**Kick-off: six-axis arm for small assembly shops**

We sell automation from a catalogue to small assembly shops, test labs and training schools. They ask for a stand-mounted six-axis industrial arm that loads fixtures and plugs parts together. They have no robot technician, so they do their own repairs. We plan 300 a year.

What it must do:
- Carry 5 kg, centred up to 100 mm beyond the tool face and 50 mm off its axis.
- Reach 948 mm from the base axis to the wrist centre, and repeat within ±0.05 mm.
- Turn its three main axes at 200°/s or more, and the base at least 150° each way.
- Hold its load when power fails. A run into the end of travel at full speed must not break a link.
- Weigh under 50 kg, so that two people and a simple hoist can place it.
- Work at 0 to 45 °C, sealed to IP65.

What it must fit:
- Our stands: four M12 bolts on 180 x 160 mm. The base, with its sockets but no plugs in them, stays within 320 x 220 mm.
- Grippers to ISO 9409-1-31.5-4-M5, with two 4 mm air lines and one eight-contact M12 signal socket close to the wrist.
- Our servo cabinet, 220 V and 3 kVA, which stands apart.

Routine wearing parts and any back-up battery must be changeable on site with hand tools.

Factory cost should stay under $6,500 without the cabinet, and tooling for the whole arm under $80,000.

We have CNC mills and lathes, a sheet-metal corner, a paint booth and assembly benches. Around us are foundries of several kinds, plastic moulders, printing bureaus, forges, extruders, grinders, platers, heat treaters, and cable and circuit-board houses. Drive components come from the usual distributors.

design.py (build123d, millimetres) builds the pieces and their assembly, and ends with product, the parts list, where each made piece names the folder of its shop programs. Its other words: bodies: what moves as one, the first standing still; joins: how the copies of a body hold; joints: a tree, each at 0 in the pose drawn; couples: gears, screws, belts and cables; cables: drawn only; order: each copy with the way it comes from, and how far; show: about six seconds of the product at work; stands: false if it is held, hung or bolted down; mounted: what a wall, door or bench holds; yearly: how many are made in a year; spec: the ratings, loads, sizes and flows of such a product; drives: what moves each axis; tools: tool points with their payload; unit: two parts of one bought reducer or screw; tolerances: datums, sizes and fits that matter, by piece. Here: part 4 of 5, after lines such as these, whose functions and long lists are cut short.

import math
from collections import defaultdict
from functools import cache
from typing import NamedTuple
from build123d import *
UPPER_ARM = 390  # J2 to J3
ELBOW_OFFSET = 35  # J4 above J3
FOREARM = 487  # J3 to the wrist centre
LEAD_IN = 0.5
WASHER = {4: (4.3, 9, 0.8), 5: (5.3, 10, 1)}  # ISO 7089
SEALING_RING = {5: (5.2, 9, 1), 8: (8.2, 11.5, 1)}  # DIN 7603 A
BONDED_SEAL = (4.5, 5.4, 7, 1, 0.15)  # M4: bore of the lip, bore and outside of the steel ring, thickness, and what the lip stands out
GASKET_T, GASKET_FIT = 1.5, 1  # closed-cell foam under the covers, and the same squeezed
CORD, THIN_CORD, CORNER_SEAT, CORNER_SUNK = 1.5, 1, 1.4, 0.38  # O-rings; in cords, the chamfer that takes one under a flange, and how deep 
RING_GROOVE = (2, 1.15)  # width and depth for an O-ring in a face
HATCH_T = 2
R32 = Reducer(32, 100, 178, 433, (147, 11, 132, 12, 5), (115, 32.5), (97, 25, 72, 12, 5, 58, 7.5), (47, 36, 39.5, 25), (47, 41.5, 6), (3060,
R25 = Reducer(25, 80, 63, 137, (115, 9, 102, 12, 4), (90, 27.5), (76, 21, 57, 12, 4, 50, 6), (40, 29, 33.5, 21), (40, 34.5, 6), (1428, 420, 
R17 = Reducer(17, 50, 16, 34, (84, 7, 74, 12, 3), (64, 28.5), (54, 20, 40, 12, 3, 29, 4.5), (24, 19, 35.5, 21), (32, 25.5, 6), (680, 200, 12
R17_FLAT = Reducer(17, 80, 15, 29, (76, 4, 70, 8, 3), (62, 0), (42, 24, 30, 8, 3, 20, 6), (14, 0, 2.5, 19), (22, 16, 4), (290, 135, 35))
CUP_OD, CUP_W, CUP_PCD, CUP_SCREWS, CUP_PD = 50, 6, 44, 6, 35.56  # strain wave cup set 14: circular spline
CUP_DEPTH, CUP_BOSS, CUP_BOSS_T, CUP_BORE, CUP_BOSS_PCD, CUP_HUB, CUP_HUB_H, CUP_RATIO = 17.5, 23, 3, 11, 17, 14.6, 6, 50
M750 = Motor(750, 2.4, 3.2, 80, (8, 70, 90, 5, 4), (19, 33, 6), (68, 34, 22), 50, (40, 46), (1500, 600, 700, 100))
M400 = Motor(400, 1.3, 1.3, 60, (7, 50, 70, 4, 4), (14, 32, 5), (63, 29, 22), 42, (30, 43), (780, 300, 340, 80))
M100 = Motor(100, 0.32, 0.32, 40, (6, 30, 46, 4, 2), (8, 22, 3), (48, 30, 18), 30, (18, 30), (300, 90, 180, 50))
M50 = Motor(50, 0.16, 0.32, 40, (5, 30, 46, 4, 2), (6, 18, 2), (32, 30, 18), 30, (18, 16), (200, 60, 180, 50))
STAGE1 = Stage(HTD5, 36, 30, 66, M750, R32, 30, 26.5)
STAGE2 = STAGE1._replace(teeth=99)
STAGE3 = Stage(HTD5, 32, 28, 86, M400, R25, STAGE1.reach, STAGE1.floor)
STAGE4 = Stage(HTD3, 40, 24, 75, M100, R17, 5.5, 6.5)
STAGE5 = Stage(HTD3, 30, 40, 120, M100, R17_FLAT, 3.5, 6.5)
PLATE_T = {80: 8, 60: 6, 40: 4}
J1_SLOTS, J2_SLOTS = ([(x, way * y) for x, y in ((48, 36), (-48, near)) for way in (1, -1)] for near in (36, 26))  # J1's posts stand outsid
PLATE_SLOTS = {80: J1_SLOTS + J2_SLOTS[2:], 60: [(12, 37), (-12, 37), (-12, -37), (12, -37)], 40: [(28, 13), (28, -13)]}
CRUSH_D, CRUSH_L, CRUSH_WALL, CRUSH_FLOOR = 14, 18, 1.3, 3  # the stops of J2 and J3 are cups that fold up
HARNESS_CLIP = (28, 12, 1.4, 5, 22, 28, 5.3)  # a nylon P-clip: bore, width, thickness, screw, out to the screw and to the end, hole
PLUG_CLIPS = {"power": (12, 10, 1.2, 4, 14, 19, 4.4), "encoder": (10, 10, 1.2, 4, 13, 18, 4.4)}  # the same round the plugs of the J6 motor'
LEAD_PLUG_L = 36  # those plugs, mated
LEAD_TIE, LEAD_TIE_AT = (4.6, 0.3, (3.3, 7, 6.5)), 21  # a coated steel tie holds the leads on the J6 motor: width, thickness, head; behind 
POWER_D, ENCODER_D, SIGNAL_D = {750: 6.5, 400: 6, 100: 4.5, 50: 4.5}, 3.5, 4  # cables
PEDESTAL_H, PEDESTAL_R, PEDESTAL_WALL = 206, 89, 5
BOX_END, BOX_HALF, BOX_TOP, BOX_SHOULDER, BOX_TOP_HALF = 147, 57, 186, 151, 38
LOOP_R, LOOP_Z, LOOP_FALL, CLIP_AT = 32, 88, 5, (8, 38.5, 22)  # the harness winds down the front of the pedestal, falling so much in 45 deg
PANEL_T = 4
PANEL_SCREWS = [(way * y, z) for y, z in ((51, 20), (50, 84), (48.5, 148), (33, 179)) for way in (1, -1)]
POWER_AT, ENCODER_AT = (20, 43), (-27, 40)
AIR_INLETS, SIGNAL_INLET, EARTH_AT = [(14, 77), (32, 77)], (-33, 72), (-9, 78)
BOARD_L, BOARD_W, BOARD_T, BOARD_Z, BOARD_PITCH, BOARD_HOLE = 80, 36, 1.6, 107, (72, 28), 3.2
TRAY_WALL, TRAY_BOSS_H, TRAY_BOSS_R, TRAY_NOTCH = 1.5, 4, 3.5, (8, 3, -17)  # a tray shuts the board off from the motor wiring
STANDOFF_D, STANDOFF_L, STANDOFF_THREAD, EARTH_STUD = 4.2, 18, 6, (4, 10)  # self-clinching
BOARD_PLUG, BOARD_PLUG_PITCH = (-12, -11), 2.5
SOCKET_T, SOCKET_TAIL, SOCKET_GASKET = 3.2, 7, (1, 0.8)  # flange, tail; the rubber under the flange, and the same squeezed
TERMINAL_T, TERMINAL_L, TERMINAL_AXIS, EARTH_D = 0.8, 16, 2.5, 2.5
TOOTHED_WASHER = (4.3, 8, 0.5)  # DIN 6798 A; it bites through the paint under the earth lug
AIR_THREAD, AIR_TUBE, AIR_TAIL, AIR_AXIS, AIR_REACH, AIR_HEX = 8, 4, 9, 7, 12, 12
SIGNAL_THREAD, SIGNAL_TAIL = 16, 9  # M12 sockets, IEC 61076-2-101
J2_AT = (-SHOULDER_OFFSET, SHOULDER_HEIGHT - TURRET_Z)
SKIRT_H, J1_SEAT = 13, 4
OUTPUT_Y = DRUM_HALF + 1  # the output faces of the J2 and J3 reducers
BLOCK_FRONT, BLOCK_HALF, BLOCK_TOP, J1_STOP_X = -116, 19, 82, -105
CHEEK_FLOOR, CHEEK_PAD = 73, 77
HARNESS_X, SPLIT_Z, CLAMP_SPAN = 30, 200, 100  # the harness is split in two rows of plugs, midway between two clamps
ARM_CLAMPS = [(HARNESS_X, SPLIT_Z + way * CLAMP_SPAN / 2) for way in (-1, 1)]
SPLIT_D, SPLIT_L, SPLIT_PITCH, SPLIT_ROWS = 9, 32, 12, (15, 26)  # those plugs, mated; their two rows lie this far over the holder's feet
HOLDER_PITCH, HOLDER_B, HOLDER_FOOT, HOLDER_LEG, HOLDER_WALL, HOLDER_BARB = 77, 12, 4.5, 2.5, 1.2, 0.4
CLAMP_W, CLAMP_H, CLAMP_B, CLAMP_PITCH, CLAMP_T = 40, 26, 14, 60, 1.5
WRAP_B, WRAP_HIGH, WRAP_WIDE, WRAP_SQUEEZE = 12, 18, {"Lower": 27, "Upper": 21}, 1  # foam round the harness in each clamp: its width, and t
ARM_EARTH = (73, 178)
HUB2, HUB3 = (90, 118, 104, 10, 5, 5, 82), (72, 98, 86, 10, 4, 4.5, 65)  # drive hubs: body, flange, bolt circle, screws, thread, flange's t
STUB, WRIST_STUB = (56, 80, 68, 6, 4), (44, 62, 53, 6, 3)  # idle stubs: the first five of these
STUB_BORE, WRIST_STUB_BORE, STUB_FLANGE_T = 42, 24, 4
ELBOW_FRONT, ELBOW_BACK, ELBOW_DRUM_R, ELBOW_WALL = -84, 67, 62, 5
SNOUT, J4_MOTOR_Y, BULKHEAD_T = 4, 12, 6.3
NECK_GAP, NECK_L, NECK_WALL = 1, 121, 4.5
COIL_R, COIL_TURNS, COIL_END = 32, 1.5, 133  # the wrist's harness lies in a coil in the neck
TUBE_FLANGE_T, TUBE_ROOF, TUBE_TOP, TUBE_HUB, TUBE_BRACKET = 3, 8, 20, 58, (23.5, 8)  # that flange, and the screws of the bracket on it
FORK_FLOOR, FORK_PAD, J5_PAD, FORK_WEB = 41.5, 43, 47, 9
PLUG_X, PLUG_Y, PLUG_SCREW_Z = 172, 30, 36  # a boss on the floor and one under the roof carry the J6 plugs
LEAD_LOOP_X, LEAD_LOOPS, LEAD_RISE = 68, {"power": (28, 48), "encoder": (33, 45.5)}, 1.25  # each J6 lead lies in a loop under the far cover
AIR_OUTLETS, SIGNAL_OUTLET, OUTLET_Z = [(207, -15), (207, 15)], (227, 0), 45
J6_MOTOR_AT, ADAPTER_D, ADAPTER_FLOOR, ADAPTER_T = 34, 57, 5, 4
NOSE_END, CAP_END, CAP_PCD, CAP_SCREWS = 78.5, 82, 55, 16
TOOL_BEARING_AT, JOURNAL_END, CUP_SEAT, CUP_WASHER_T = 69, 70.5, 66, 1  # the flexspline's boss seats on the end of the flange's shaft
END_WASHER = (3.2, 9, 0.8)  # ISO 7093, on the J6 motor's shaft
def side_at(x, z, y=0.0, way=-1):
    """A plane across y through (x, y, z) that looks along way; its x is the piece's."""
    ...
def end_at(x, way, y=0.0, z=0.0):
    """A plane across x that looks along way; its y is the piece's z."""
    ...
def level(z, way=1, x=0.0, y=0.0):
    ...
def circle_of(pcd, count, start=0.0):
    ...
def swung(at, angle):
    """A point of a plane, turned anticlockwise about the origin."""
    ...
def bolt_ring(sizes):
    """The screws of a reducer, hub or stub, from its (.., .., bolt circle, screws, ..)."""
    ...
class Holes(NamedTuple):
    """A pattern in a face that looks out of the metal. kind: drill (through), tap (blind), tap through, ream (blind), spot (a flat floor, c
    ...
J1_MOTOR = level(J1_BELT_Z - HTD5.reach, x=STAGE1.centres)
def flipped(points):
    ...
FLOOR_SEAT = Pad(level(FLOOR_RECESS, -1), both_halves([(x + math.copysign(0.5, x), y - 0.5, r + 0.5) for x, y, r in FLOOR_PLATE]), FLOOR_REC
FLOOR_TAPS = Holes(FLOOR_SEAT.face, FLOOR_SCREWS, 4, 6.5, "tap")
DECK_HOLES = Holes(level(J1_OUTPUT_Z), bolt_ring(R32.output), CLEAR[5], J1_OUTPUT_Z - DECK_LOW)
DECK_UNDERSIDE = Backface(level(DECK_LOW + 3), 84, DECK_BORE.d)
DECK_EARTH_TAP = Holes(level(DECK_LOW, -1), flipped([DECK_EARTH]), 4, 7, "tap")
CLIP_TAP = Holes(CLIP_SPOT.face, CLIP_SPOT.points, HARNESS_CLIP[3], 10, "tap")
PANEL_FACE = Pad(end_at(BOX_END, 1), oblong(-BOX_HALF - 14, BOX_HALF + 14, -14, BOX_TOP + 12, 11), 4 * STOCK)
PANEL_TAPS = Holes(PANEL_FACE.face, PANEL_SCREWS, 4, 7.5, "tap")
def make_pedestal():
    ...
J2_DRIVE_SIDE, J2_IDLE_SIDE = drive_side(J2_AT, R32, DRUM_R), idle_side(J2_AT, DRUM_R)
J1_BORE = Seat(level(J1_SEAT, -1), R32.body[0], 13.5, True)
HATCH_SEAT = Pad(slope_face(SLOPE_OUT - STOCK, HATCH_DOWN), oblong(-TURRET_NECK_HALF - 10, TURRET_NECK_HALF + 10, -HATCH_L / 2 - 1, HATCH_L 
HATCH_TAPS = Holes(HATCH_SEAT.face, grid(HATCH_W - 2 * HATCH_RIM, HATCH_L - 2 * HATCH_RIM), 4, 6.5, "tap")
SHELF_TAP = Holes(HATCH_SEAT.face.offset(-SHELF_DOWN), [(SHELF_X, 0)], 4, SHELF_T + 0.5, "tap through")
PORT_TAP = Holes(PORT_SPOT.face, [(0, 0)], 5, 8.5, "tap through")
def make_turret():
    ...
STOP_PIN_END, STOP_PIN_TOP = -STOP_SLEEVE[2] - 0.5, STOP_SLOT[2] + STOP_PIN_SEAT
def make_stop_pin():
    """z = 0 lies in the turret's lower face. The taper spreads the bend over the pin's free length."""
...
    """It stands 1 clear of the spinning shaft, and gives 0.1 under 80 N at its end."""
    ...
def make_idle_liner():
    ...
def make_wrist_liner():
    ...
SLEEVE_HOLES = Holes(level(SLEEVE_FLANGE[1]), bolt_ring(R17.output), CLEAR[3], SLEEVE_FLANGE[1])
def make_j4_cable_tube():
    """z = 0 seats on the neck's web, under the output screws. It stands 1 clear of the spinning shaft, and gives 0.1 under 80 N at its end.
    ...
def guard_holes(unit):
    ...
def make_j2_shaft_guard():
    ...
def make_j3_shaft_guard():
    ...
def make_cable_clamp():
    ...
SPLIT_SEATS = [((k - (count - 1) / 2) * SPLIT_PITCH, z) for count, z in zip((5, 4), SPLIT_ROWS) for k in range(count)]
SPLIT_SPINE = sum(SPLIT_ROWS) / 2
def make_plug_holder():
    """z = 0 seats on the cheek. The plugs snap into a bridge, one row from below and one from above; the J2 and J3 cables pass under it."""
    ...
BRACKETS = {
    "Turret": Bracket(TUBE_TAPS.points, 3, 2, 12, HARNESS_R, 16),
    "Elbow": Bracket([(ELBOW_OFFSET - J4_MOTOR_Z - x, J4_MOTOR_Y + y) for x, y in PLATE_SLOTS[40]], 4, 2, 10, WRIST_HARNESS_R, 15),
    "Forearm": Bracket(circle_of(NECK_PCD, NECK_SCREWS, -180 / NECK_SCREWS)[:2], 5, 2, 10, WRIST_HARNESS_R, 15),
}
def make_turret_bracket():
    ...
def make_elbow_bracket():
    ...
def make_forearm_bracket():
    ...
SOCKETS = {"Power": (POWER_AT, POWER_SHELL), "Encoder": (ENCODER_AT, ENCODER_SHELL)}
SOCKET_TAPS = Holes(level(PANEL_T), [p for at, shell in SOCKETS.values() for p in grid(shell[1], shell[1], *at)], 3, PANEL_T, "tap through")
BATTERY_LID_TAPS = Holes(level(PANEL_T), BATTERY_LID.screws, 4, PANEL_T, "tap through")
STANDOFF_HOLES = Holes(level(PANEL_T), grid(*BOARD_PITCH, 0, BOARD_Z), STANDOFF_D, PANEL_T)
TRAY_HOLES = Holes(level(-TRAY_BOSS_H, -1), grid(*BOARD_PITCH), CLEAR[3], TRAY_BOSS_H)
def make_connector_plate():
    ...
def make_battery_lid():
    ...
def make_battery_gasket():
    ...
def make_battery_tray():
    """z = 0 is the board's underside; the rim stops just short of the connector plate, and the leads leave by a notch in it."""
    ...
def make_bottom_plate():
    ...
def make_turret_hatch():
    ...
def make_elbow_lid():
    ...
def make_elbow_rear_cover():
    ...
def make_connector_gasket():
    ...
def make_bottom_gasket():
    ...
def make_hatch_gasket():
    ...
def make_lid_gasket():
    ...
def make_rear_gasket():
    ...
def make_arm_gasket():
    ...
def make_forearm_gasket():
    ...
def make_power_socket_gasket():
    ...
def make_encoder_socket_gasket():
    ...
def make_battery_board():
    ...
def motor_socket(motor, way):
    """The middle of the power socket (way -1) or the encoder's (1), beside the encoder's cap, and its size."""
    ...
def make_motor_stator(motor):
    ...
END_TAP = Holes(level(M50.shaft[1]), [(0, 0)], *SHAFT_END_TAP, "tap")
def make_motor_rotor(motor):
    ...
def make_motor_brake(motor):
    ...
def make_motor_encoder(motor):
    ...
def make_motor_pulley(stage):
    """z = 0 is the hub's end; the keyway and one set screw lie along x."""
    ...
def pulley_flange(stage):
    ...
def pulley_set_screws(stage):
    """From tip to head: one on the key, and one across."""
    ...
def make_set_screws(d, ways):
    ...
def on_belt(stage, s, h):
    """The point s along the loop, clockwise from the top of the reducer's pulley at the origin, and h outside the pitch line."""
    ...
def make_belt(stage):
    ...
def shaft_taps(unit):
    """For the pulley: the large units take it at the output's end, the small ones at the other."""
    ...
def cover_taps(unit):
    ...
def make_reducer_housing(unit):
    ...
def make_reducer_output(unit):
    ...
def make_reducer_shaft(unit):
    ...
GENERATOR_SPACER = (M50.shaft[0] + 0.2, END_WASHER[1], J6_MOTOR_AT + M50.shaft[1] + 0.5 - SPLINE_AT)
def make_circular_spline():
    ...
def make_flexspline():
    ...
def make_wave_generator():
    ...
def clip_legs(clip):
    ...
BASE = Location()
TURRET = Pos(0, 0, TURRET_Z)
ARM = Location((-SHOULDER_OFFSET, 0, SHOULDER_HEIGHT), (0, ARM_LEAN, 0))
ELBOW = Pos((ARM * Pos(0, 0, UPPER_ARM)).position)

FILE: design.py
NECK = ELBOW * end_at(ELBOW_FRONT - NECK_GAP, -1, 0, ELBOW_OFFSET).location
FORK = ELBOW * Pos(-FOREARM, 0, ELBOW_OFFSET)
TOOL = FORK * end_at(0, -1).location
OVER = Rot(180, 0, 0)
PLACES, BODIES, JOINS = defaultdict(list), defaultdict(list), []


def fit(piece, body, *places):
    """Gives a body further copies of a piece, and returns their names."""
    names = [f"{piece}-{len(PLACES[piece]) + k + 1}" for k in range(len(places))]
    PLACES[piece] += places
    BODIES[body] += names
    return names


def step(names, place, way=1, travel=300):
    """The copies come in along the z of place."""
    return {"put": names, "from": list(Plane(place).z_dir * way), "travel": travel}


def put(piece, body, *places, way=1, travel=300):
    return step(fit(piece, body, *places), places[0], way, travel)


def group(name, steps, place, way=1, travel=300):
    return [{"group": name, "steps": steps}, step(["@" + name], place, way, travel)]


def screws(size, body, frame, holes, lift=0.0, kind="Screw", dry=False):
    """The heads bear lift above the face of the holes. All but the dry ones get thread lock, which also seals the holes that are tapped through."""
    return put(f"{kind} {size}" + ", thread lock" * (not dry), body, *[frame * place for place in holes.places(lift)], travel=int(size.split("x")[1]) + 1)


def o_ring(bore, cord, body, place):
    return put(f"O-ring {bore}x{cord}", body, place)


def corner_ring(body, frame, seat):
    """In the lead-in of a bore: the flange that follows squeezes it against its spigot."""
    return o_ring(seat.d, seat.cord, body, frame * seat.face.offset(-CORNER_SUNK * seat.cord).location)


def face_ring(body, frame, groove):
    return o_ring(groove.d, CORD, body, frame * groove.face.offset(groove.gap - RING_GROOVE[1] / 2).location)


def with_ring(piece, body, place, groove):
    """The O-ring is greased into its groove on the bench."""
    return [{"put": fit(piece, body, place)}, face_ring(body, place, groove)]


def pressed(names, into):
    JOINS.extend([name, into, "press"] for name in names)
    return names


def fitting(piece, inner, body, place, inner_place=Location()):
    """A socket with its insert, an air fitting with its collar or a seal with its lip: one bought unit; "press" stands for its maker's own fastening"""
    shell = fit(piece, body, place)
    return step(shell + pressed(fit(f"{piece} {inner}", body, place * inner_place), *shell), place)


def bearing(name, place, housing, outer_body, inner_body, shaft, way=1):
    """The rings are light push fits in their seat and on a ground journal, and the flange bearing's are clamped as well; "press" is the nearest word"""
    rings = pressed(fit(f"{name} outer ring", outer_body, place), housing) + pressed(fit(f"{name} inner ring", inner_body, place), shaft)
    return step(rings, place, way)


def gasket_stops(body, face, screws_at):
    return put("Gasket stop", body, *[face * Pos(at) for at in screws_at], travel=5)


def covered(cover, gasket, body, face, size, holes, t, kind="Screw", dry=False):
    """A gasket with its stops, a flat cover and its screws; dry ones get a bonded seal under the head."""
    steps = [put(gasket, body, face), gasket_stops(body, face, holes.points), put(cover, body, face * Pos(0, 0, GASKET_FIT))]
    steps += [fitting("Bonded seal", "lip", body, face * Pos(*at, GASKET_FIT + t)) for at in holes.points if dry]
    return steps + [screws(size, body, face, holes._replace(face=Plane.XY), GASKET_FIT + t + BONDED_SEAL[3] * dry, kind, dry)]


def lug_places(seat, *angles):
    """Ring lugs on a toothed washer, one over the other; at 0 degrees the barrel points along -y."""
    return [seat * Pos(0, 0, TOOTHED_WASHER[2] + k * TERMINAL_T) * Rot(0, 0, angle) for k, angle in enumerate(angles)]


def earth_point(body, lugs, size=None):
    """The toothed washer, the lugs, and their screw, or on a stud their nut."""
    steps = [put("Toothed washer", body, lugs[0] * Pos(0, 0, -TOOTHED_WASHER[2]), travel=8), *(put("Earth terminal", body, lug, travel=8) for lug in lugs)]
    top = lugs[-1] * Pos(0, 0, TERMINAL_T)
    return steps + [put(f"Screw {size}" if size else "Earth nut", body, top, travel=9)]


def bracket(name, body, place, size):
    """It goes under two screws of its own, or of a motor plate or a flange."""
    return [put(f"{name} bracket", body, place, travel=20), screws(size, body, place, Holes(level(BRACKETS[name].t), BRACKETS[name].holes, 0, 0))]


def clip_screws(clip, body, places, size):
    """A washer and a screw for each P-clip."""
    d, washers = clip[3], [place * Pos(0, 0, clip_legs(clip)) for place in places]
    return [put(f"Washer M{d}", body, *washers, travel=5), put(f"Screw {size}, thread lock", body, *[at * Pos(0, 0, WASHER[d][2]) for at in washers], travel=13)]


def lead_plug(kind, way):
    """A plug of the J6 motor's leads gets its clip on the bench."""
    clip, at = PLUG_CLIPS[kind], CLIPS_AT[kind]
    held = at * Pos(-clip[4], 0, clip[0] / 2 + clip[2]) * Rot(way * 90, 0, 0)
    return group(f"J6 {kind} plug", [put(f"J6 {kind} clip", "forearm", at * Pos(-clip[4], 0)), put(f"J6 {kind} plug", "forearm", held)], at)


def crush_cup(piece, tap):
    return [put(piece, "upper arm", ARM * tap.places()[0], travel=20), screws("M4x8", "upper arm", ARM, tap, CRUSH_FLOOR, "Button screw")]


def split_plug(line, x, z):
    names = fit("Arm air union" if "air" in line else f"Arm {line} plug", "upper arm", HOLDER_AT * Pos(x, 0, z) * Rot(90, 0, 0))
    JOINS.append([*names, "Plug holder-1", "snap"])
    return step(names, HOLDER_AT, 1 if z > SPLIT_SPINE else -1, 10)


def lined(stub, liner, body, place):
    """The liner is bonded into its stub on the bench."""
    shell, inner = fit(stub, body, place), fit(liner, body, place * Pos(0, 0, STUB_FLANGE_T))
    JOINS.append([*inner, *shell, "glue"])
    return group(shell[0].lower(), [{"put": shell}, step(inner, place)], place)


def tied(piece, body, place, to):
    names = fit(piece, body, place)
    JOINS.append([*names, to, "tie"])
    return {"put": names, "in_place": "tied"}


def motor_unit(motor, body, place, rotor_body, rotor_place):
    name = f"{motor.watts} W motor"
    return fit(f"{name} stator", body, place) + fit(f"{name} rotor", rotor_body, rotor_place) + fit(f"{name} brake", body, place) + fit(f"{name} encoder", body, place)


def unit_name(unit):
    return f"Reducer {unit.size}" + " flat" * (not unit.body[1])


class Drive:
    """A motor on the body link, its belt, and the reducer that it turns."""

    def __init__(self, joint, stage, link, motor, housing, output):
        self.joint, self.stage, self.link, self.motor, self.housing, self.output = joint, stage, link, motor, housing, output
        unit, shaft = Plane(housing[1]), Plane(motor)
        middle = shaft.from_local_coords((0, 0, stage.belt.reach))
        centre = unit.origin + unit.z_dir * (middle - unit.origin).dot(unit.z_dir)
        self.loop = Plane(centre, x_dir=middle - centre, z_dir=shaft.z_dir)
        teeth = sorted(on_belt(stage, (k + 0.5) * stage.belt.pitch, 0) for k in range(stage.teeth))  # each pulley has a groove at a tooth
        self.input = Plane(unit.origin, x_dir=self.loop.from_local_coords(teeth[0]) - centre, z_dir=unit.z_dir).location
        self.rotor = Plane(shaft.origin, x_dir=self.loop.from_local_coords(teeth[-1]) - middle, z_dir=shaft.z_dir).location
        self.pulley = self.input * shaft_taps(stage.reducer).face.location

    def put_reducer(self, way=1):
        name = unit_name(self.stage.reducer)
        self.unit = fit(f"{name} housing", *self.housing) + fit(f"{name} output", *self.output) + fit(f"{name} input shaft", f"{self.joint} input", self.input)
        return step(self.unit, self.input, way)

    def flange_screws(self, size, face=None):
        flange = self.stage.reducer.flange
        return screws(size, *self.housing, Holes(face or level(flange[1]), bolt_ring(flange), 0, 0))

    def put_guarded(self, piece, holes, size, *more):
        """The reducer gets its shaft guard or tube flange on the bench; more goes onto that first."""
        body, place = self.housing[0], self.housing[1] * cover_taps(self.stage.reducer).face.location
        guard = group(f"{self.joint} tube", [{"put": fit(piece, body, place)}, *more], place) if more else [put(piece, body, place)]
        return group(f"{self.joint} reducer", [self.put_reducer(), *guard, screws(size, body, place, holes)], self.housing[1])

    def put_pulley(self, piece, size):
        self.wheel = fit(piece, f"{self.joint} input", self.pulley)
        return [step(self.wheel, self.pulley), screws(size, f"{self.joint} input", self.pulley, pulley_holes(self.stage))]

    def put_motor(self, plate, size, way, place=None, slots=None):
        """The motor gets its pulley and plate on the bench, and goes in from the side way. The pulley goes first, for its set screws; J5's won't pass the plate, and stands clear of it."""
        stage, rotor = self.stage, f"{self.joint} rotor"
        (hub, flange, face, _), motor = stage.belt.hub, stage.motor
        seat = self.rotor * Pos(0, 0, stage.belt.reach - hub - flange - face / 2)
        self.servo = motor_unit(motor, self.link, place or self.motor, rotor, self.rotor)
        self.pinion = fit(f"Motor pulley {stage.small}T", rotor, seat) + fit(f"Motor pulley {stage.small}T set screws", rotor, seat)
        plated, pinion = [put(plate, self.link, self.motor), screws(size, self.link, self.motor, motor_bolts(motor))], [step(self.pinion, seat)]
        bench = [{"put": self.servo}, *(pinion + plated if 2 * pulley_flange(stage) < motor.flange[1] else plated + pinion)]
        self.slots = Holes(level(PLATE_T[motor.frame] * (way > 0), way), [(x, way * y) for x, y in slots or PLATE_SLOTS[motor.frame]], 0, 0)
        return group(f"{self.joint} motor", bench, self.motor, way)

    def plate_screws(self, size, kind="Screw"):
        d, slots = self.stage.motor.flange[3], self.slots
        return [put(f"Washer M{d}", self.link, *[self.motor * at for at in slots.places()], travel=5), screws(size, self.link, self.motor, slots, WASHER[d][2], kind)]

    def put_belt(self):
        """The endless belt is slipped on with the motor slid in; the plate is then drawn back with a spring balance and its screws tightened. "wound" is the nearest word"""
        self.belt = fit(f"{self.joint} belt", self.link, self.loop.location)
        return {"put": self.belt, "in_place": "wound"}


def motor_bolts(motor):
    return Holes(level(-motor.flange[0], -1), flipped(motor_screws(motor)), 0, 0)


def idle_bearing(frame, seats, housing, body, stub):
    """The 6810 and its seal in a drum."""
    seal = frame * seats[1].face.offset(-LEAD_IN).location * OVER
    return [bearing("Idle bearing", frame * seats[2].face.location, housing, body, "upper arm", stub), step(pressed(fit("Idle seal", body, seal), housing), seal, -1)]


def cheek_parts(joint, hub, sizes, unit, *lengths):
    """Drive hub and idle stub carry the arm on a drum; the hub's screws go into the cheek and into the reducer's output."""
    drive, idle = (ARM * CHEEK_SEATS[joint, way][0].face.location for way in (-1, 1))
    steps = [corner_ring("upper arm", ARM, CHEEK_SEATS[joint, way][1]) for way in (-1, 1)]
    steps += group(hub.lower(), with_ring(hub, "upper arm", drive, hub_groove(sizes)), drive)
    steps += [screws(size, "upper arm", drive, holes) for size, holes in zip(lengths, hub_holes(sizes, unit))]
    return steps + [*lined("Idle stub", "Idle liner", "upper arm", idle), screws("M4x12", "upper arm", idle, stub_holes(STUB))]


def side_cover(cover, piece, gasket, body, face, way):
    seat = face * Pos(0, 0, GASKET_FIT)
    steps = [put(gasket, body, face if way < 0 else seat * OVER, way=-way), gasket_stops(body, face, cover.screws)]
    return steps + [put(piece, body, seat), screws("M4x12", body, seat, cover.sinks)]


R1_AT, R4_AT = TURRET * J1_BORE.face.location, ELBOW * J4_SEAT.face.location
R5_AT = FORK * side_at(0, 0, -J5_PAD - R17_FLAT.flange[1], 1).location
J1 = Drive("J1", STAGE1, "base", J1_MOTOR.location, ("turret", R1_AT), ("base", R1_AT))
J2 = Drive("J2", STAGE2, "upper arm", ARM * J2_MOTOR.location, ("turret", TURRET * J2_DRIVE_SIDE[2].face.location), ("upper arm", ARM * side_at(0, 0, R32.output[1] - OUTPUT_Y).location))
J3 = Drive("J3", STAGE3, "upper arm", ARM * J3_MOTOR.location, ("elbow", ELBOW * J3_DRIVE_SIDE[2].face.location), ("upper arm", ARM * side_at(0, UPPER_ARM, R25.output[1] - OUTPUT_Y).location))
J4 = Drive("J4", STAGE4, "elbow", ELBOW * J4_MOTOR.location, ("elbow", R4_AT), ("forearm", R4_AT))
J5 = Drive("J5", STAGE5, "forearm", FORK * J5_MOTOR.location, ("forearm", R5_AT), ("wrist", R5_AT))
J1_SERVO, J3_SERVO = J1.motor * Rot(0, 0, 180), J3.motor * Rot(0, 0, 180)  # J1's sockets face the open front of the pedestal, J3's those of J2
J6_MOTOR, CUP_AT = TOOL * Pos(0, 0, J6_MOTOR_AT), TOOL * Pos(0, 0, SPLINE_AT) * OVER
J1_SEAL_AT, TUBE_AT = level(PEDESTAL_H - LEAD_IN, -1).location, R1_AT * cover_taps(R32).face.location
TOOL_SEAL_AT, END_CAP_AT = TOOL * level(CAP_END, -1).location, FORK * END_CAP_SEAT.face.location
WRIST_STUB_AT, OUTLETS = FORK * J5_SEATS[1][0].face.location, FORK * OUTLET_PAD.face.location
PANEL_AT = PANEL_FACE.face.offset(GASKET_FIT).location
BOARD_AT = PANEL_AT * Pos(0, BOARD_Z, PANEL_T - STANDOFF_L - BOARD_T)
OUTSIDE = PANEL_AT * Pos(0, 0, PANEL_T)
INSIDE = PANEL_AT * Rot(0, 180, 0)  # its x runs the other way
STOP_AT, PORT_AT, RING_T = TURRET * Pos(J1_STOP_X, 0), TURRET * PORT_TAP.face.location, SEALING_RING[8][2]
SLEEVE_AT = NECK * NECK_WEB_FACE.face.location
HARNESS_CLIP_AT = CLIP_TAP.places()[0] * Rot(0, 0, -90)
CLIPS_AT = {kind: FORK * at * Rot(0, 0, way * 90) for kind, at, way in zip(PLUG_CLIPS, PLUG_TAPS.places(), (-1, 1))}
HOLDER_AT = ARM * side_at(HARNESS_X, SPLIT_Z, CHEEK_PAD, 1).location
SPLIT_PLUGS = dict(zip(("air 1", "J6 power", "signal", "J5 power", "air 2", "J4 power", "J6 encoder", "J5 encoder", "J4 encoder"), SPLIT_SEATS))
CLAMP_Y = (CHEEK_FLOOR + CHEEK_PAD + CLAMP_H) / 2

BRACKET_AT = {
    "Turret": TUBE_AT * Pos(0, 0, TUBE_TOP),
    "Elbow": ELBOW * Plane((J4_MOTOR.origin.X, 0, ELBOW_OFFSET), x_dir=(0, 0, -1), z_dir=(1, 0, 0)).location,
    "Forearm": FORK * Plane(FORK_INSIDE.face.origin, x_dir=(0, 0, -1), z_dir=(-1, 0, 0)).location,
}
PLATE_LUGS = lug_places(INSIDE * Pos(-EARTH_AT[0], EARTH_AT[1]), -10, -55)
DECK_LUGS = lug_places(DECK_EARTH_TAP.places()[0], 90, -90)
TURRET_LUGS = lug_places(TURRET * SHELF_TAP.places()[0], -90, 180)
ARM_LUGS = lug_places(ARM * ARM_EARTH_TAP.places()[0], -90)

ORDER = [{"put": fit("Pedestal", "base", BASE)}, step(pressed(fit("J1 seal", "base", J1_SEAL_AT), "Pedestal-1"), BASE)]

# The turret gets both large reducers on the bench. The J1 motor and belt are reached from below, with the robot off its bolts.
ORDER += group("turret", [
    {"put": fit("Turret", "turret", TURRET)},
    step(pressed(fit("Wear sleeve", "turret", TURRET * Pos(0, 0, LEAD_IN - SKIRT_H)), "Turret-1"), BASE, -1),
    *J1.put_guarded(
        "J1 tube flange", TUBE_HOLES, "M3x8", step(pressed(fit("J1 cable tube", "turret", TUBE_AT), "J1 tube flange-1"), TUBE_AT), *bracket("Turret", "turret", BRACKET_AT["Turret"], "M3x8")
    ),
    J1.flange_screws("M5x20"),
    corner_ring("turret", TURRET, J2_DRIVE_SIDE[2]),
    *J2.put_guarded("J2 shaft guard", guard_holes(R32), "M3x8"),
    J2.flange_screws("M5x18"),
    *idle_bearing(TURRET, J2_IDLE_SIDE, "Turret-1", "turret", "Idle stub-1"),
    step(pressed(fit("Stop pin", "turret", STOP_AT), "Turret-1"), BASE, -1),
    step(pressed(fit("Stop sleeve", "turret", STOP_AT * Pos(0, 0, STOP_PIN_END)), "Stop pin-1"), BASE, -1),
    put("Sealing ring M5", "turret", PORT_AT, travel=10),
    screws("M5x8", "turret", TURRET, PORT_TAP, RING_T, dry=True),
], BASE)
ORDER += [screws("M5x16", "base", BASE, Holes(level(DECK_UNDERSIDE.face.origin.Z, -1), DECK_HOLES.points, 0, 0))]
ORDER += [*J1.put_pulley("Main pulley", "M3x30"), *J1.put_motor("Large motor plate", "M5x16", -1, J1_SERVO, J1_SLOTS), J1.put_belt(), *J1.plate_screws("M5x18")]
next(s for s in ORDER if s.get("put") == ["@J1 motor"]).update(path=[[0, 0, -5], [-8, 0, 0], [0, 0, -200]])

# The upper arm straddles the drum.
ORDER += group("upper arm", [
    {"put": fit("Upper arm", "upper arm", ARM)},
    *(move for tap in CRUSH_TAPS[:-2] for move in crush_cup("Crush cup", tap)),
    *(move for tap in CRUSH_TAPS[-2:] for move in crush_cup("Elbow crush cup", tap)),
], ARM)
ORDER += cheek_parts(2, "Shoulder hub", HUB2, R32, "M5x14", "M5x22")

# The elbow gets the J4 drive and the J3 reducer, and is set between the upper cheeks.
ORDER += group("elbow", [
    {"put": fit("Elbow housing", "elbow", ELBOW)},
    *J4.put_motor("Small motor plate", "M4x10", -1),
    corner_ring("elbow", ELBOW, J4_BORE),
    *group("J4 reducer", [J4.put_reducer(), *J4.put_pulley("J4 pulley", "M3x10")], R4_AT),
    J4.flange_screws("M3x14"),
    J4.put_belt(),
    *bracket("Elbow", "elbow", BRACKET_AT["Elbow"], "M4x12"),  # its screws are the motor plate's
    corner_ring("elbow", ELBOW, J3_DRIVE_SIDE[2]),
    *J3.put_guarded("J3 shaft guard", guard_holes(R25), "M3x8"),
    J3.flange_screws("M4x14"),
    *idle_bearing(ELBOW, J3_IDLE_SIDE, "Elbow housing-1", "elbow", "Idle stub-2"),
], BASE)
ORDER += cheek_parts(3, "Elbow hub", HUB3, R25, "M4x12", "M4x20")
ORDER += [*J2.put_pulley("Main pulley", "M3x30"), *J2.put_motor("Large motor plate", "M5x16", 1, slots=J2_SLOTS), J2.put_belt(), *J2.plate_screws("M5x16", "Button screw")]
ORDER += [*J3.put_pulley("J3 pulley", "M3x30"), *J3.put_motor("J3 motor plate", "M4x12", 1, J3_SERVO), J3.put_belt(), *J3.plate_screws("M4x14")]

# Neck and fork; their screws are driven from the front.
ORDER += [
    *group("neck", with_ring("Neck", "forearm", NECK, NECK_GROOVE), NECK),
    put("J4 cable tube", "forearm", SLEEVE_AT),
    screws("M3x14", "forearm", SLEEVE_AT, SLEEVE_HOLES),
    step(pressed(fit("Neck dowel", "forearm", NECK * NECK_DOWEL_HOLE.places(-NECK_DOWEL_HOLE.depth)[0]), "Neck-1"), NECK),
    *group("fork", with_ring("Forearm fork", "forearm", FORK, FORK_GROOVE), NECK),
    screws("M5x20", "forearm", FORK, Holes(end_at(FORK_INSIDE.face.origin.X, -1), FORK_HOLES.points[:4], 0, 0)),
    *bracket("Forearm", "forearm", BRACKET_AT["Forearm"], "M5x20"),
    step(pressed(fit("End cap", "forearm", END_CAP_AT), "Forearm fork-1"), END_CAP_AT),
]

# The wrist body goes between the cheeks, and the J5 reducer and stub carry it.
ORDER += [
    *group("wrist body", with_ring("Wrist body", "wrist", FORK, WRIST_GROOVE), TOOL),
    *(corner_ring("forearm", FORK, seat[1]) for seat in J5_SEATS.values()),
    *group("J5 reducer", [J5.put_reducer(), *J5.put_pulley("J5 pulley", "M3x10")], R5_AT, -1),
    J5.flange_screws("M3x12", level(0, -1)),
    screws("M3x8", "wrist", FORK, WRIST_SINKS),
    bearing("Wrist bearing", FORK * WRIST_IDLE_BORE.face.location, "Wrist body-1", "wrist", "forearm", "Wrist stub-1"),
    *lined("Wrist stub", "Wrist liner", "forearm", WRIST_STUB_AT),
    screws("M3x10", "forearm", WRIST_STUB_AT, stub_holes(WRIST_STUB)),
    *J5.put_motor("Small motor plate", "M4x10", 1),
    J5.put_belt(),
    *J5.plate_screws("M4x10"),
    corner_ring("wrist", FORK, WRIST_MOUTH),
]

# J6: the motor with its wave generator goes in first, its leads tied on and passed ahead through the stub; the nose with the splines goes over it.
J6_SERVO = motor_unit(M50, "wrist", J6_MOTOR * Rot(0, 0, 180), "J6 rotor", J6_MOTOR)
ORDER += group("J6 motor", [
    {"put": J6_SERVO},
    {**face_ring("wrist", TOOL, MOTOR_GROOVE), "from": list(Plane(TOOL).z_dir)},
    put("Motor adapter", "wrist", TOOL),
    screws("M4x10", "wrist", J6_MOTOR, motor_bolts(M50)),
    tied("J6 lead tie", "wrist", TOOL * Pos(0, 0, -LEAD_TIE_AT) * Rot(0, 0, 180), J6_SERVO[2]),
    put("Wave generator", "J6 rotor", CUP_AT, way=-1),
    put("Generator spacer", "J6 rotor", TOOL * Pos(0, 0, SPLINE_AT)),
    put("End washer", "J6 rotor", TOOL * Pos(0, 0, SPLINE_AT + GENERATOR_SPACER[2])),
    screws("M3x6", "J6 rotor", TOOL, END_TAP._replace(face=level(SPLINE_AT + GENERATOR_SPACER[2])), END_WASHER[2]),
    corner_ring("wrist", TOOL, ADAPTER_MOUTH),
], TOOL)
ORDER += group("nose", [
    *with_ring("Wrist nose", "wrist", TOOL, CAP_GROOVE),
    bearing("Flange bearing", TOOL * Pos(0, 0, TOOL_BEARING_AT), "Wrist nose-1", "wrist", "flange", "Tool flange-1"),
    put("Nose cap", "wrist", TOOL),
    step(pressed(fit("Flange seal", "wrist", TOOL_SEAL_AT), "Nose cap-1"), TOOL),
    screws("M2.5x8", "wrist", TOOL, CAP_HOLES),
    put("Tool flange", "flange", TOOL),
    put("Clamp ring", "flange", TOOL, way=-1),
    put("Flexspline", "flange", CUP_AT),
    put("Flexspline washer", "flange", CUP_AT * Pos(0, 0, CUP_BOSS_T - CUP_DEPTH)),
    screws("M3x10", "flange", CUP_AT, FLEXSPLINE_TAPS._replace(face=level(CUP_BOSS_T - CUP_DEPTH)), CUP_WASHER_T),
    put("Circular spline", "wrist", CUP_AT),
    screws("M3x12", "wrist", TOOL, SPLINE_TAPS, CUP_W),
], TOOL)
ORDER += [screws("M3x16", "wrist", TOOL, NOSE_HOLES)]

# Services for the tool, the harness, and the covers. The wrist's harness is threaded from the forearm backwards, one slim plug after the other and the air tubes last.
# To change the J4 belt it is unplugged in the upper arm and drawn into the elbow; to change J1's, the lower harness is unplugged and drawn down.
ORDER += [
    put("Sealing ring M8", "forearm", *[OUTLETS * Pos(at) for at in AIR_OUTLETS]),
    *[fitting("Air elbow", "collar", "forearm", OUTLETS * Pos(*at, RING_T) * Rot(0, 0, 180), end_at(AIR_REACH, 1, 0, AIR_AXIS).location) for at in AIR_OUTLETS],
    fitting("Signal socket", "insert", "forearm", OUTLETS * Pos(SIGNAL_OUTLET)),
    put("Dust cap", "forearm", OUTLETS * Pos(*SIGNAL_OUTLET, 4)),
    *(tied(f"{tie} harness tie", name.lower(), BRACKET_AT[name] * Pos(0, 0, BRACKETS[name].tie_at), f"{name} bracket-1") for name, tie in zip(BRACKETS, ("Turret", "Wrist", "Wrist"))),
    put("Harness clip", "base", HARNESS_CLIP_AT * Pos(-HARNESS_CLIP[4], 0), travel=20),
    *clip_screws(HARNESS_CLIP, "base", [HARNESS_CLIP_AT], "M5x12"),
    *(move for kind, way in zip(PLUG_CLIPS, (1, -1)) for move in lead_plug(kind, way)),
    *clip_screws(PLUG_CLIPS["power"], "forearm", list(CLIPS_AT.values()), "M4x10"),
    *({"put": fit(f"{name} harness wrap", "upper arm", ARM * Pos(x, CLAMP_Y, z)), "in_place": "wound"} for name, (x, z) in zip(WRAP_WIDE, ARM_CLAMPS)),
    put("Cable clamp", "upper arm", *[ARM * side_at(*at, CHEEK_PAD, 1).location for at in ARM_CLAMPS]),
    screws("M4x6", "upper arm", ARM, CLAMP_TAPS, CLAMP_T),
    *group("plug holder", [{"put": fit("Plug holder", "upper arm", HOLDER_AT)}, *(split_plug(line, *at) for line, at in SPLIT_PLUGS.items())], HOLDER_AT),
    put("Washer M4", "upper arm", *[ARM * at for at in HOLDER_TAPS.places(HOLDER_FOOT)], travel=5),
    screws("M4x10", "upper arm", ARM, HOLDER_TAPS, HOLDER_FOOT + WASHER[4][2]),
    *earth_point("upper arm", ARM_LUGS, "M4x6"),
    *earth_point("turret", TURRET_LUGS, "M4x8"),
    *earth_point("base", DECK_LUGS, "M4x8"),
    put("Connector gasket", "base", PANEL_FACE.face.location),
    gasket_stops("base", PANEL_FACE.face.location, PANEL_SCREWS),
]
ORDER += group("connector plate", [
    {"put": fit("Connector plate", "base", PANEL_AT)},
    # Standoffs and stud are clinched in before the plate is painted, which covers their heads
    step(pressed(fit("Standoff", "base", *[OUTSIDE * Pos(at) * OVER for at in STANDOFF_HOLES.points]), "Connector plate-1"), PANEL_AT),
    step(pressed(fit("Earth stud", "base", OUTSIDE * Pos(EARTH_AT) * OVER), "Connector plate-1"), PANEL_AT),
    put("Battery board", "base", BOARD_AT, way=-1),
    put("Battery tray", "base", BOARD_AT, way=-1),
    screws("M3x10", "base", BOARD_AT, TRAY_HOLES, dry=True),
    *[put(f"{name} socket gasket", "base", OUTSIDE * Pos(at)) for name, (at, _) in SOCKETS.items()],
    *[fitting(f"{name} socket", "insert", "base", OUTSIDE * Pos(*at, SOCKET_GASKET[1])) for name, (at, _) in SOCKETS.items()],
    screws("M3x8", "base", PANEL_AT, SOCKET_TAPS, SOCKET_GASKET[1] + SOCKET_T),
    fitting("Signal socket", "insert", "base", OUTSIDE * Pos(SIGNAL_INLET)),
    put("Signal socket nut", "base", INSIDE * Pos(-SIGNAL_INLET[0], SIGNAL_INLET[1])),
    put("Sealing ring M8", "base", *[OUTSIDE * Pos(at) for at in AIR_INLETS]),
    *[fitting("Air union", "collar", "base", OUTSIDE * Pos(*at, RING_T), Pos(0, 0, AIR_REACH)) for at in AIR_INLETS],
    put("Air union nut", "base", *[INSIDE * Pos(-y, z) for y, z in AIR_INLETS]),
    *earth_point("base", PLATE_LUGS),
], PANEL_AT)
ORDER += [screws("M4x10", "base", BASE, PANEL_TAPS, GASKET_FIT + PANEL_T)]
ORDER += covered("Battery lid", "Battery gasket", "base", OUTSIDE, "M4x10", BATTERY_LID_TAPS, PANEL_T, dry=True)
ORDER += covered("Bottom plate", "Bottom gasket", "base", FLOOR_SEAT.face.location, "M4x8", FLOOR_TAPS, HATCH_T, "Button screw")
ORDER += covered("Turret hatch", "Hatch gasket", "turret", TURRET * HATCH_SEAT.face.location, "M4x8", HATCH_TAPS, HATCH_T, "Button screw")
ORDER += covered("Elbow rear cover", "Rear gasket", "elbow", ELBOW * REAR_FACE.face.location, "M4x8", REAR_TAPS, HATCH_T, "Button screw")
ORDER += covered("Elbow lid", "Lid gasket", "elbow", ELBOW * LID_SEAT.face.location, "M4x8", LID_TAPS, HATCH_T)
for way, cover, piece in ((-1, BELT_COVER, "Belt cover"), (1, CABLE_COVER, "Cable cover")):
    ORDER += side_cover(cover, piece, "Arm gasket", "upper arm", ARM * ARM_RIMS[way].face.location, way)
    ORDER += side_cover(FOREARM_COVER, "Forearm cover", "Forearm gasket", "forearm", FORK * FORK_RIMS[way].face.location, way)


# ================================================================ harness
# Every line that crosses a joint, the J6 motor's leads too, is robot cable for 360 degrees of twist a metre, each way. It is laid untwisted with its joint at mid-range.
# Free length between the grips, and the twist at the range's end, with nothing counted for what the loops take by bending:
#   J1 730 mm, 235 degrees a metre; J2 375 mm, 280; J3 320 mm, 280; J5 385 mm, 310.
# J4 has 350 mm: its coil winds up or opens by a quarter turn, and the rest twists by 260 degrees a metre.
BEND = 3.4  # a cable's radius at a bend, in diameters


def points(body, frame, *corners):
    return [(body, (frame * Pos(corner)).position) for corner in corners]


def strand(trunk, slot):
    """The corners of the cable that lies at slot beside the middle of a bundle, which starts in the arm's cheek."""
    across, corners = Plane(ARM).from_local_coords(slot) - ARM.position, []
    for (_, a), (body, b), (_, c) in zip(trunk, trunk[1:], trunk[2:] + [(None, 2 * trunk[-1][1] - trunk[-2][1])]):
        into, out = (b - a).normalized(), (c - b).normalized()
        shift = across - into * (across.dot(into + out) / into.dot(into + out))
        corners.append((body, b + shift))
        across = shift - out * shift.dot(out)
    return corners


def cable(d, finish, corners):
    """A cable along straight lines, with each corner rounded."""
    through = [[corners[0][0], corners[0][1], corners[1][1] - corners[0][1]]]
    for (_, a), (body, b), (_, c) in zip(corners, corners[1:], corners[2:]):
        into, out = (b - a).normalized(), (c - b).normalized()
        back = BEND * d * math.tan(math.radians(into.get_angle(out)) / 2)
        through += [[body, b - into * back, into], [body, b + out * back, out]] if back > 1 else [[body, b, into + out]]
    through.append([corners[-1][0], corners[-1][1], corners[-1][1] - corners[-2][1]])
    return {"d": d, "finish": finish, "through": [[body, list(at), list(way.normalized())] for body, at, way in through]}


def bend(centre, radius, start, heights):
    """Corners of a bend about z, clockwise in steps of 45 degrees from the angle start; one at each height."""
    return [(*tuple(Vector(centre) + Vector(swung((radius / math.cos(math.pi / 8), 0), start - 45 * k - 22.5)))[:2], z) for k, z in enumerate(heights)]


def coil(t):
    """A point of the coil in the neck, which swells from the axis and dies away again as t runs from 0 to 1."""
    start, run = NECK_WEB_FACE.face.origin.Z + 4, t + 0.9 * math.sin(math.tau * t) / math.tau
    return *swung((COIL_R * math.sin(math.pi * t), 0), 360 * COIL_TURNS * t), start + (COIL_END - start) * run


def plug(body, place, motor, way, face, *lead):
    """The last corners of a motor's cable: a lead from the plug, and the plug's face that looks along face."""
    at, size = motor_socket(motor, way)
    at += Vector(face) * (size / 2)
    return points(body, place, *[at + Vector(corner) for corner in lead], at)


STUB_Y, FAN = 95, (8.5, 20.5)  # the lines fan out between these distances from their plugs
MIDDLE = points("upper arm", ARM, (HARNESS_X, CLAMP_Y, SPLIT_Z))
DOWN = MIDDLE + points("upper arm", ARM, (HARNESS_X, CLAMP_Y, 128), (56, 92, 85), (56, STUB_Y, 22), (0, STUB_Y, 0))
ROUNDING, LOOP_HEIGHTS = LOOP_R * math.tan(math.pi / 8), [LOOP_Z - LOOP_FALL * k for k in range(14)]
LOOP = [(0, 0, LOOP_Z + LOOP_R - ROUNDING), (0, ROUNDING - LOOP_R, LOOP_Z)]
for k, (y, start) in enumerate(2 * ((-LOOP_R, 0), (CLIP_AT[1] - LOOP_R, 180))):
    LOOP += bend((-LOOP_R, y), LOOP_R, start, LOOP_HEIGHTS[4 * k : 4 * k + 4])
DOWN += points("turret", TURRET, (J2_AT[0], 30, J2_AT[1]), (-17, 22, 137), (0, 0, 74)) + points("base", BASE, (0, 0, 140), *LOOP, (CLIP_AT[0] - 12, *CLIP_AT[1:]), (CLIP_AT[0] + 14, *CLIP_AT[1:]))
PAST_ENCODER = points("base", BASE, *[(x, y, CLIP_AT[2] - 2) for x, y in ((55, CLIP_AT[1]), (100, CLIP_AT[1] - 1), (128, 28))])
UP = MIDDLE + points("upper arm", ARM, (HARNESS_X, CLAMP_Y, 272), (-20, 90, 325), (-42, 91, 372), (-39, 92, 400), (0, STUB_Y - 1, UPPER_ARM + 3))
UP += points("elbow", ELBOW, (0, 30, 3), (2, 0, ELBOW_OFFSET)) + points("forearm", NECK, *[coil(k / 16) for k in range(17)], (0, 0, COIL_END + 12))
TO_ELBOW, TO_FORK, TO_TURRET = 6, len(UP) - 2, 5  # corners of UP, and of DOWN, that a cable follows
WRIST_SLOTS = [(0, 0), *circle_of(9.4, 6)]
SLOTS = {  # in the bundle: along the arm's x and y
    "J2": ((10, -3.4), (9.3, 2.2)), "J3": ((-9.8, -3.2), (-9.3, 2)), "J4": ((-7.8, 6.3), (7.6, 6)),
    "J5": (WRIST_SLOTS[1], WRIST_SLOTS[2]), "J6": (WRIST_SLOTS[4], WRIST_SLOTS[3]), "air": (WRIST_SLOTS[5], WRIST_SLOTS[6]),
}
EARTH_SLOTS = (0, -12.5), (0, -7)  # through J1, and through J2
PLATE_X = BOX_END + GASKET_FIT + PANEL_T
TAIL_X = PLATE_X + SOCKET_GASKET[1] - SOCKET_TAIL
BEHIND_MOTOR = 128


def past_clamp(slot, z):
    return points("upper arm", ARM, (HARNESS_X + slot[0], CLAMP_Y + slot[1], z))


def riser(slot, inlet):
    """From the rear plate, past the J1 encoder, round the loop and up through J1 and J2 to the lower clamp."""
    beside_encoder = strand(DOWN + PAST_ENCODER, swung(slot, 70))[-len(PAST_ENCODER):]  # the bundle is laid over, to pass under the brake
    return points("base", BASE, *inlet) + (strand(DOWN, slot) + beside_encoder)[::-1]


def split_line(line, d, finish, slot, inlet, reach, end):
    """Two cables that meet at a plug in the upper arm; the upper one follows as many corners of UP as reach says."""
    x, y = HARNESS_X + SPLIT_PLUGS[line][0], CHEEK_PAD + SPLIT_PLUGS[line][1]
    lower, upper = (
        past_clamp(slot, SPLIT_Z + way * (SPLIT_L / 2 + FAN[1])) + points("upper arm", ARM, *[(x, y, SPLIT_Z + way * (SPLIT_L / 2 + run)) for run in (FAN[0], 0)]) for way in (-1, 1)
    )
    return [cable(d, finish, riser(slot, inlet) + lower), cable(d, finish, upper[::-1] + strand(UP, slot)[:reach] + end)]


def from_socket(side, k):
    """The first corners of the kth cable from the power socket (side -1) or the encoders' (1)."""
    (y, z), (u, v) = (ENCODER_AT, circle_of(14, 6)[k]) if side > 0 else (POWER_AT, circle_of(22, 6, 30)[k])
    return [(TAIL_X, y + u, z + v)] + [(TAIL_X - 13, y + u, z + v)] * (side > 0)


def from_fitting(y, z, tail):
    return [(PLATE_X - tail, y, z), (BEHIND_MOTOR, y, z)]


def from_lug(body, lug, run):
    return points(body, lug, (0, -TERMINAL_L, TERMINAL_AXIS), (0, -TERMINAL_L - run, TERMINAL_AXIS))


CABLES = []

for k, (kind, finish) in enumerate(zip(PLUG_CLIPS, ("orange plastic", "green plastic"))):
    side, clip, small = 2 * k - 1, PLUG_CLIPS[kind], ENCODER_D if k else POWER_D[50]
    y, z, ends = PLUG_Y + clip[0] / 2 + clip[2], -side * (PLUG_SCREW_Z - clip[4]), (PLUG_X - LEAD_PLUG_L / 2, PLUG_X + LEAD_PLUG_L / 2)
    for joint, motor, place, pin, lead in (("J2", M750, J2.motor, 0, [(0, 0, -41)]), ("J3", M400, J3_SERVO, 5, [(52, 0, -51), (0, 0, -51)])):
        slot = SLOTS[joint][k]
        end = past_clamp(slot, ARM_CLAMPS[0][1] + 10) + plug("upper arm", place, motor, side, (0, 0, -1), *lead)
        CABLES.append(cable(ENCODER_D if k else POWER_D[motor.watts], finish, riser(slot, from_socket(side, pin)) + end))
    for joint, pin, reach, end in (
        ("J4", 1, TO_ELBOW, points("elbow", ELBOW, (40, J4_MOTOR_Y + 5 * side, 18)) + plug("elbow", J4.motor, M100, side, (1, 0, 0))),
        ("J5", 4, TO_FORK, points("forearm", FORK, (215, -3, 4 * side), (172, 48, 5 * side)) + plug("forearm", J5.motor, M100, side, (1, 0, 0))),
        ("J6", 2, TO_FORK, points("forearm", FORK, (245, 4, z / 9), (211, y, z), (ends[1], y, z))),
    ):
        CABLES += split_line(f"{joint} {kind}", small, finish, SLOTS[joint][k], from_socket(side, pin), reach, end)
    # J1's leads go round the far end of its encoder, with slack to plug them in from below.
    at, size = motor_socket(M750, side)
    front, lane = STAGE1.centres - M750.frame / 2 - (14 if k else 23), -30 if k else -37
    lead = points("base", BASE, *from_socket(side, 3), (BEHIND_MOTOR - 3, lane, 15), (front, lane, 13), (front, -at.Y, J1_MOTOR.origin.Z + at.Z))
    CABLES.append(cable(ENCODER_D if k else POWER_D[750], finish, lead + plug("base", J1_SERVO, M750, side, (1, 0, 0))))
    # The J6 motor's leads go from their clipped plugs round a loop and through the stub's liner; the tie on the motor takes their twist off its outlets.
    (radius, low), outlet, run = LEAD_LOOPS[kind], motor_socket(M50, side)[0], (M50.frame + small) / 2
    loop = [(x, height, side * across) for x, across, height in bend((LEAD_LOOP_X, 0), radius, -90, [low + LEAD_RISE * n for n in range(8)])]
    lead = points("forearm", FORK, (ends[0], y, z), (140, y, z), (100, low - 3, -side * radius), *loop, (40, loop[-1][1], -side * radius), (0, loop[-1][1], z / 9))
    lead += points("wrist", FORK, (-3, run, -outlet.Y)) + points("wrist", J6_MOTOR * Rot(0, 0, 180), (run, outlet.Y, outlet.Z + 4))
    CABLES.append(cable(small, finish, lead))
for k, (slot, (y, z), (x, across)) in enumerate(zip(SLOTS["air"], AIR_INLETS, AIR_OUTLETS)):
    end = points("forearm", FORK, (250, across / 4, -3), (x, across, 0), (x, across, OUTLET_Z + RING_T - AIR_TAIL))
    CABLES += split_line(f"air {k + 1}", AIR_TUBE, "blue plastic", slot, from_fitting(y, z, AIR_TAIL - RING_T), TO_FORK, end)
SIGNAL_END = points("forearm", FORK, (*SIGNAL_OUTLET, 0), (*SIGNAL_OUTLET, OUTLET_Z - SIGNAL_TAIL))
CABLES += split_line("signal", SIGNAL_D, "black rubber", WRIST_SLOTS[0], from_fitting(*SIGNAL_INLET, SIGNAL_TAIL), TO_FORK, SIGNAL_END)
for pin, finish in enumerate(("red plastic", "black plastic")):
    x, y = BOARD_PLUG[0] + (pin - 0.5) * BOARD_PLUG_PITCH, TRAY_NOTCH[2] + (pin - 0.5) * BOARD_PLUG_PITCH
    lead = points("base", BOARD_AT, (x, BOARD_PLUG[1], BOARD_T), (x, BOARD_PLUG[1], BOARD_T + 12), (y, -BOARD_W / 2 - 6, BOARD_T + 12))
    CABLES.append(cable(1.5, finish, lead + points("base", BASE, (136, y, 66), (136, y - 8, ENCODER_AT[1] + 2), (TAIL_X, y - 8, ENCODER_AT[1] + 2))))
EARTH_RISER, EARTH_STRAND = (strand(DOWN, slot) for slot in EARTH_SLOTS)
EARTH_FOOT = EARTH_RISER[-1][1]
EARTH_LEADS = [
    points("base", BASE, (TAIL_X, *POWER_AT), (131, *POWER_AT)) + from_lug("base", PLATE_LUGS[0], 7)[::-1],
    from_lug("base", PLATE_LUGS[1], 6) + points("base", BASE, (134, 24, 64), (131, 38, 66), (122, 45, 66), (30, 45, 66)) + from_lug("base", DECK_LUGS[0], 12)[::-1],
    from_lug("base", DECK_LUGS[1], 12) + points("base", BASE, (-48, 62, 110), (32, 60, 66), (32, EARTH_FOOT.Y, EARTH_FOOT.Z)) + EARTH_RISER[-2:TO_TURRET:-1]
    + points("turret", TURRET, (12, -12, 84)) + from_lug("turret", TURRET_LUGS[0], 16)[::-1],
    from_lug("turret", TURRET_LUGS[1], 10) + EARTH_STRAND[TO_TURRET - 1 :: -1] + past_clamp(EARTH_SLOTS[1], ARM_EARTH[1]) + from_lug("upper arm", ARM_LUGS[0], 0)[:1],
]
CABLES += [cable(EARTH_D, "#9cc431 plastic", lead) for lead in EARTH_LEADS]


def copies(piece, shape):
    return [place * shape for place in PLACES[piece]]


if __name__ == "__main__":
    assembly = Compound(children=[
        *copies("Pedestal", make_pedestal()),  # Pedestal
        *copies("Turret", make_turret()),  # Turret
        *copies("Upper arm", make_upper_arm()),  # Upper arm
        *copies("Elbow housing", make_elbow_housing()),  # Elbow housing
        *copies("Neck", make_neck()),  # Neck
        *copies("Forearm fork", make_forearm_fork()),  # Forearm fork
        *copies("Wrist body", make_wrist_body()),  # Wrist body
        *copies("Belt cover", make_belt_cover()),  # Belt cover
        *copies("Cable cover", make_cable_cover()),  # Cable cover
        *copies("Forearm cover", make_forearm_cover()),  # Forearm cover
        *copies("Motor adapter", make_motor_adapter()),  # Motor adapter
        *copies("Wrist nose", make_wrist_nose()),  # Wrist nose
        *copies("Nose cap", make_nose_cap()),  # Nose cap
        *copies("Tool flange", make_tool_flange()),  # Tool flange
        *copies("Clamp ring", make_clamp_ring()),  # Clamp ring
        *copies("Stop pin", make_stop_pin()),  # Stop pin
        *copies("Crush cup", make_crush_cup()),  # Crush cup
        *copies("Elbow crush cup", make_crush_cup()),  # Elbow crush cup
        *copies("Idle stub", make_idle_stub()),  # Idle stub
        *copies("Wrist stub", make_wrist_stub()),  # Wrist stub
        *copies("Shoulder hub", make_shoulder_hub()),  # Shoulder hub
        *copies("Elbow hub", make_elbow_hub()),  # Elbow hub
        *copies("Main pulley", make_main_pulley()),  # Main pulley
        *copies("J3 pulley", make_j3_pulley()),  # J3 pulley
        *copies("J4 pulley", make_j4_pulley()),  # J4 pulley
        *copies("J5 pulley", make_j5_pulley()),  # J5 pulley
        *copies("Large motor plate", make_large_motor_plate()),  # Large motor plate
        *copies("J3 motor plate", make_j3_motor_plate()),  # J3 motor plate
        *copies("Small motor plate", make_small_motor_plate()),  # Small motor plate
        *copies("J1 cable tube", make_j1_cable_tube()),  # J1 cable tube
        *copies("J1 tube flange", make_j1_tube_flange()),  # J1 tube flange
        *copies("J4 cable tube", make_j4_cable_tube()),  # J4 cable tube
        *copies("J2 shaft guard", make_j2_shaft_guard()),  # J2 shaft guard
        *copies("J3 shaft guard", make_j3_shaft_guard()),  # J3 shaft guard
        *copies("Battery tray", make_battery_tray()),  # Battery tray
        *copies("Idle liner", make_idle_liner()),  # Idle liner
        *copies("Wrist liner", make_wrist_liner()),  # Wrist liner
        *copies("Plug holder", make_plug_holder()),  # Plug holder
        *copies("Cable clamp", make_cable_clamp()),  # Cable clamp
        *copies("Turret bracket", make_turret_bracket()),  # Turret bracket
        *copies("Elbow bracket", make_elbow_bracket()),  # Elbow bracket
        *copies("Forearm bracket", make_forearm_bracket()),  # Forearm bracket
        *copies("Flexspline washer", make_flexspline_washer()),  # Flexspline washer
        *copies("Connector plate", make_connector_plate()),  # Connector plate
        *copies("Battery lid", make_battery_lid()),  # Battery lid
        *copies("Bottom plate", make_bottom_plate()),  # Bottom plate
        *copies("Turret hatch", make_turret_hatch()),  # Turret hatch
        *copies("Elbow lid", make_elbow_lid()),  # Elbow lid
        *copies("Elbow rear cover", make_elbow_rear_cover()),  # Elbow rear cover
        *copies("Connector gasket", make_connector_gasket()),  # Connector gasket
        *copies("Battery gasket", make_battery_gasket()),  # Battery gasket
        *copies("Bottom gasket", make_bottom_gasket()),  # Bottom gasket
        *copies("Hatch gasket", make_hatch_gasket()),  # Hatch gasket
        *copies("Lid gasket", make_lid_gasket()),  # Lid gasket
        *copies("Rear gasket", make_rear_gasket()),  # Rear gasket
        *copies("Arm gasket", make_arm_gasket()),  # Arm gasket
        *copies("Forearm gasket", make_forearm_gasket()),  # Forearm gasket
        *copies("Power socket gasket", make_power_socket_gasket()),  # Power socket gasket
        *copies("Encoder socket gasket", make_encoder_socket_gasket()),  # Encoder socket gasket
        *copies("Battery board", make_battery_board()),  # Battery board
        *copies("750 W motor stator", make_motor_stator(M750)),  # 750 W motor stator
        *copies("750 W motor rotor", make_motor_rotor(M750)),  # 750 W motor rotor
        *copies("750 W motor brake", make_motor_brake(M750)),  # 750 W motor brake
        *copies("750 W motor encoder", make_motor_encoder(M750)),  # 750 W motor encoder
        *copies("400 W motor stator", make_motor_stator(M400)),  # 400 W motor stator
        *copies("400 W motor rotor", make_motor_rotor(M400)),  # 400 W motor rotor
        *copies("400 W motor brake", make_motor_brake(M400)),  # 400 W motor brake
        *copies("400 W motor encoder", make_motor_encoder(M400)),  # 400 W motor encoder
        *copies("100 W motor stator", make_motor_stator(M100)),  # 100 W motor stator
        *copies("100 W motor rotor", make_motor_rotor(M100)),  # 100 W motor rotor
        *copies("100 W motor brake", make_motor_brake(M100)),  # 100 W motor brake
        *copies("100 W motor encoder", make_motor_encoder(M100)),  # 100 W motor encoder
        *copies("50 W motor stator", make_motor_stator(M50)),  # 50 W motor stator
        *copies("50 W motor rotor", make_motor_rotor(M50)),  # 50 W motor rotor
        *copies("50 W motor brake", make_motor_brake(M50)),  # 50 W motor brake
        *copies("50 W motor encoder", make_motor_encoder(M50)),  # 50 W motor encoder
        *copies("Reducer 32 housing", make_reducer_housing(R32)),  # Reducer 32 housing
        *copies("Reducer 32 output", make_reducer_output(R32)),  # Reducer 32 output
        *copies("Reducer 32 input shaft", make_reducer_shaft(R32)),  # Reducer 32 input shaft
        *copies("Reducer 25 housing", make_reducer_housing(R25)),  # Reducer 25 housing
        *copies("Reducer 25 output", make_reducer_output(R25)),  # Reducer 25 output
        *copies("Reducer 25 input shaft", make_reducer_shaft(R25)),  # Reducer 25 input shaft
        *copies("Reducer 17 housing", make_reducer_housing(R17)),  # Reducer 17 housing
        *copies("Reducer 17 output", make_reducer_output(R17)),  # Reducer 17 output
        *copies("Reducer 17 input shaft", make_reducer_shaft(R17)),  # Reducer 17 input shaft
        *copies("Reducer 17 flat housing", make_reducer_housing(R17_FLAT)),  # Reducer 17 flat housing
        *copies("Reducer 17 flat output", make_reducer_output(R17_FLAT)),  # Reducer 17 flat output
        *copies("Reducer 17 flat input shaft", make_reducer_shaft(R17_FLAT)),  # Reducer 17 flat input shaft
        *copies("Circular spline", make_circular_spline()),  # Circular spline
        *copies("Flexspline", make_flexspline()),  # Flexspline
        *copies("Wave generator", make_wave_generator()),  # Wave generator
        *copies("Motor pulley 30T", make_motor_pulley(STAGE1)),  # Motor pulley 30T
        *copies("Motor pulley 30T set screws", make_set_screws(STAGE1.belt.hub[3], pulley_set_screws(STAGE1))),  # Motor pulley 30T set screws
        *copies("Motor pulley 28T", make_motor_pulley(STAGE3)),  # Motor pulley 28T
        *copies("Motor pulley 28T set screws", make_set_screws(STAGE3.belt.hub[3], pulley_set_screws(STAGE3))),  # Motor pulley 28T set screws
        *copies("Motor pulley 24T", make_motor_pulley(STAGE4)),  # Motor pulley 24T
        *copies("Motor pulley 24T set screws", make_set_screws(STAGE4.belt.hub[3], pulley_set_screws(STAGE4))),  # Motor pulley 24T set screws
        *copies("Motor pulley 40T", make_motor_pulley(STAGE5)),  # Motor pulley 40T
        *copies("Motor pulley 40T set screws", make_set_screws(STAGE5.belt.hub[3], pulley_set_screws(STAGE5))),  # Motor pulley 40T set screws
        *copies("J1 belt", make_belt(STAGE1)),  # J1 belt
        *copies("J2 belt", make_belt(STAGE2)),  # J2 belt
        *copies("J3 belt", make_belt(STAGE3)),  # J3 belt
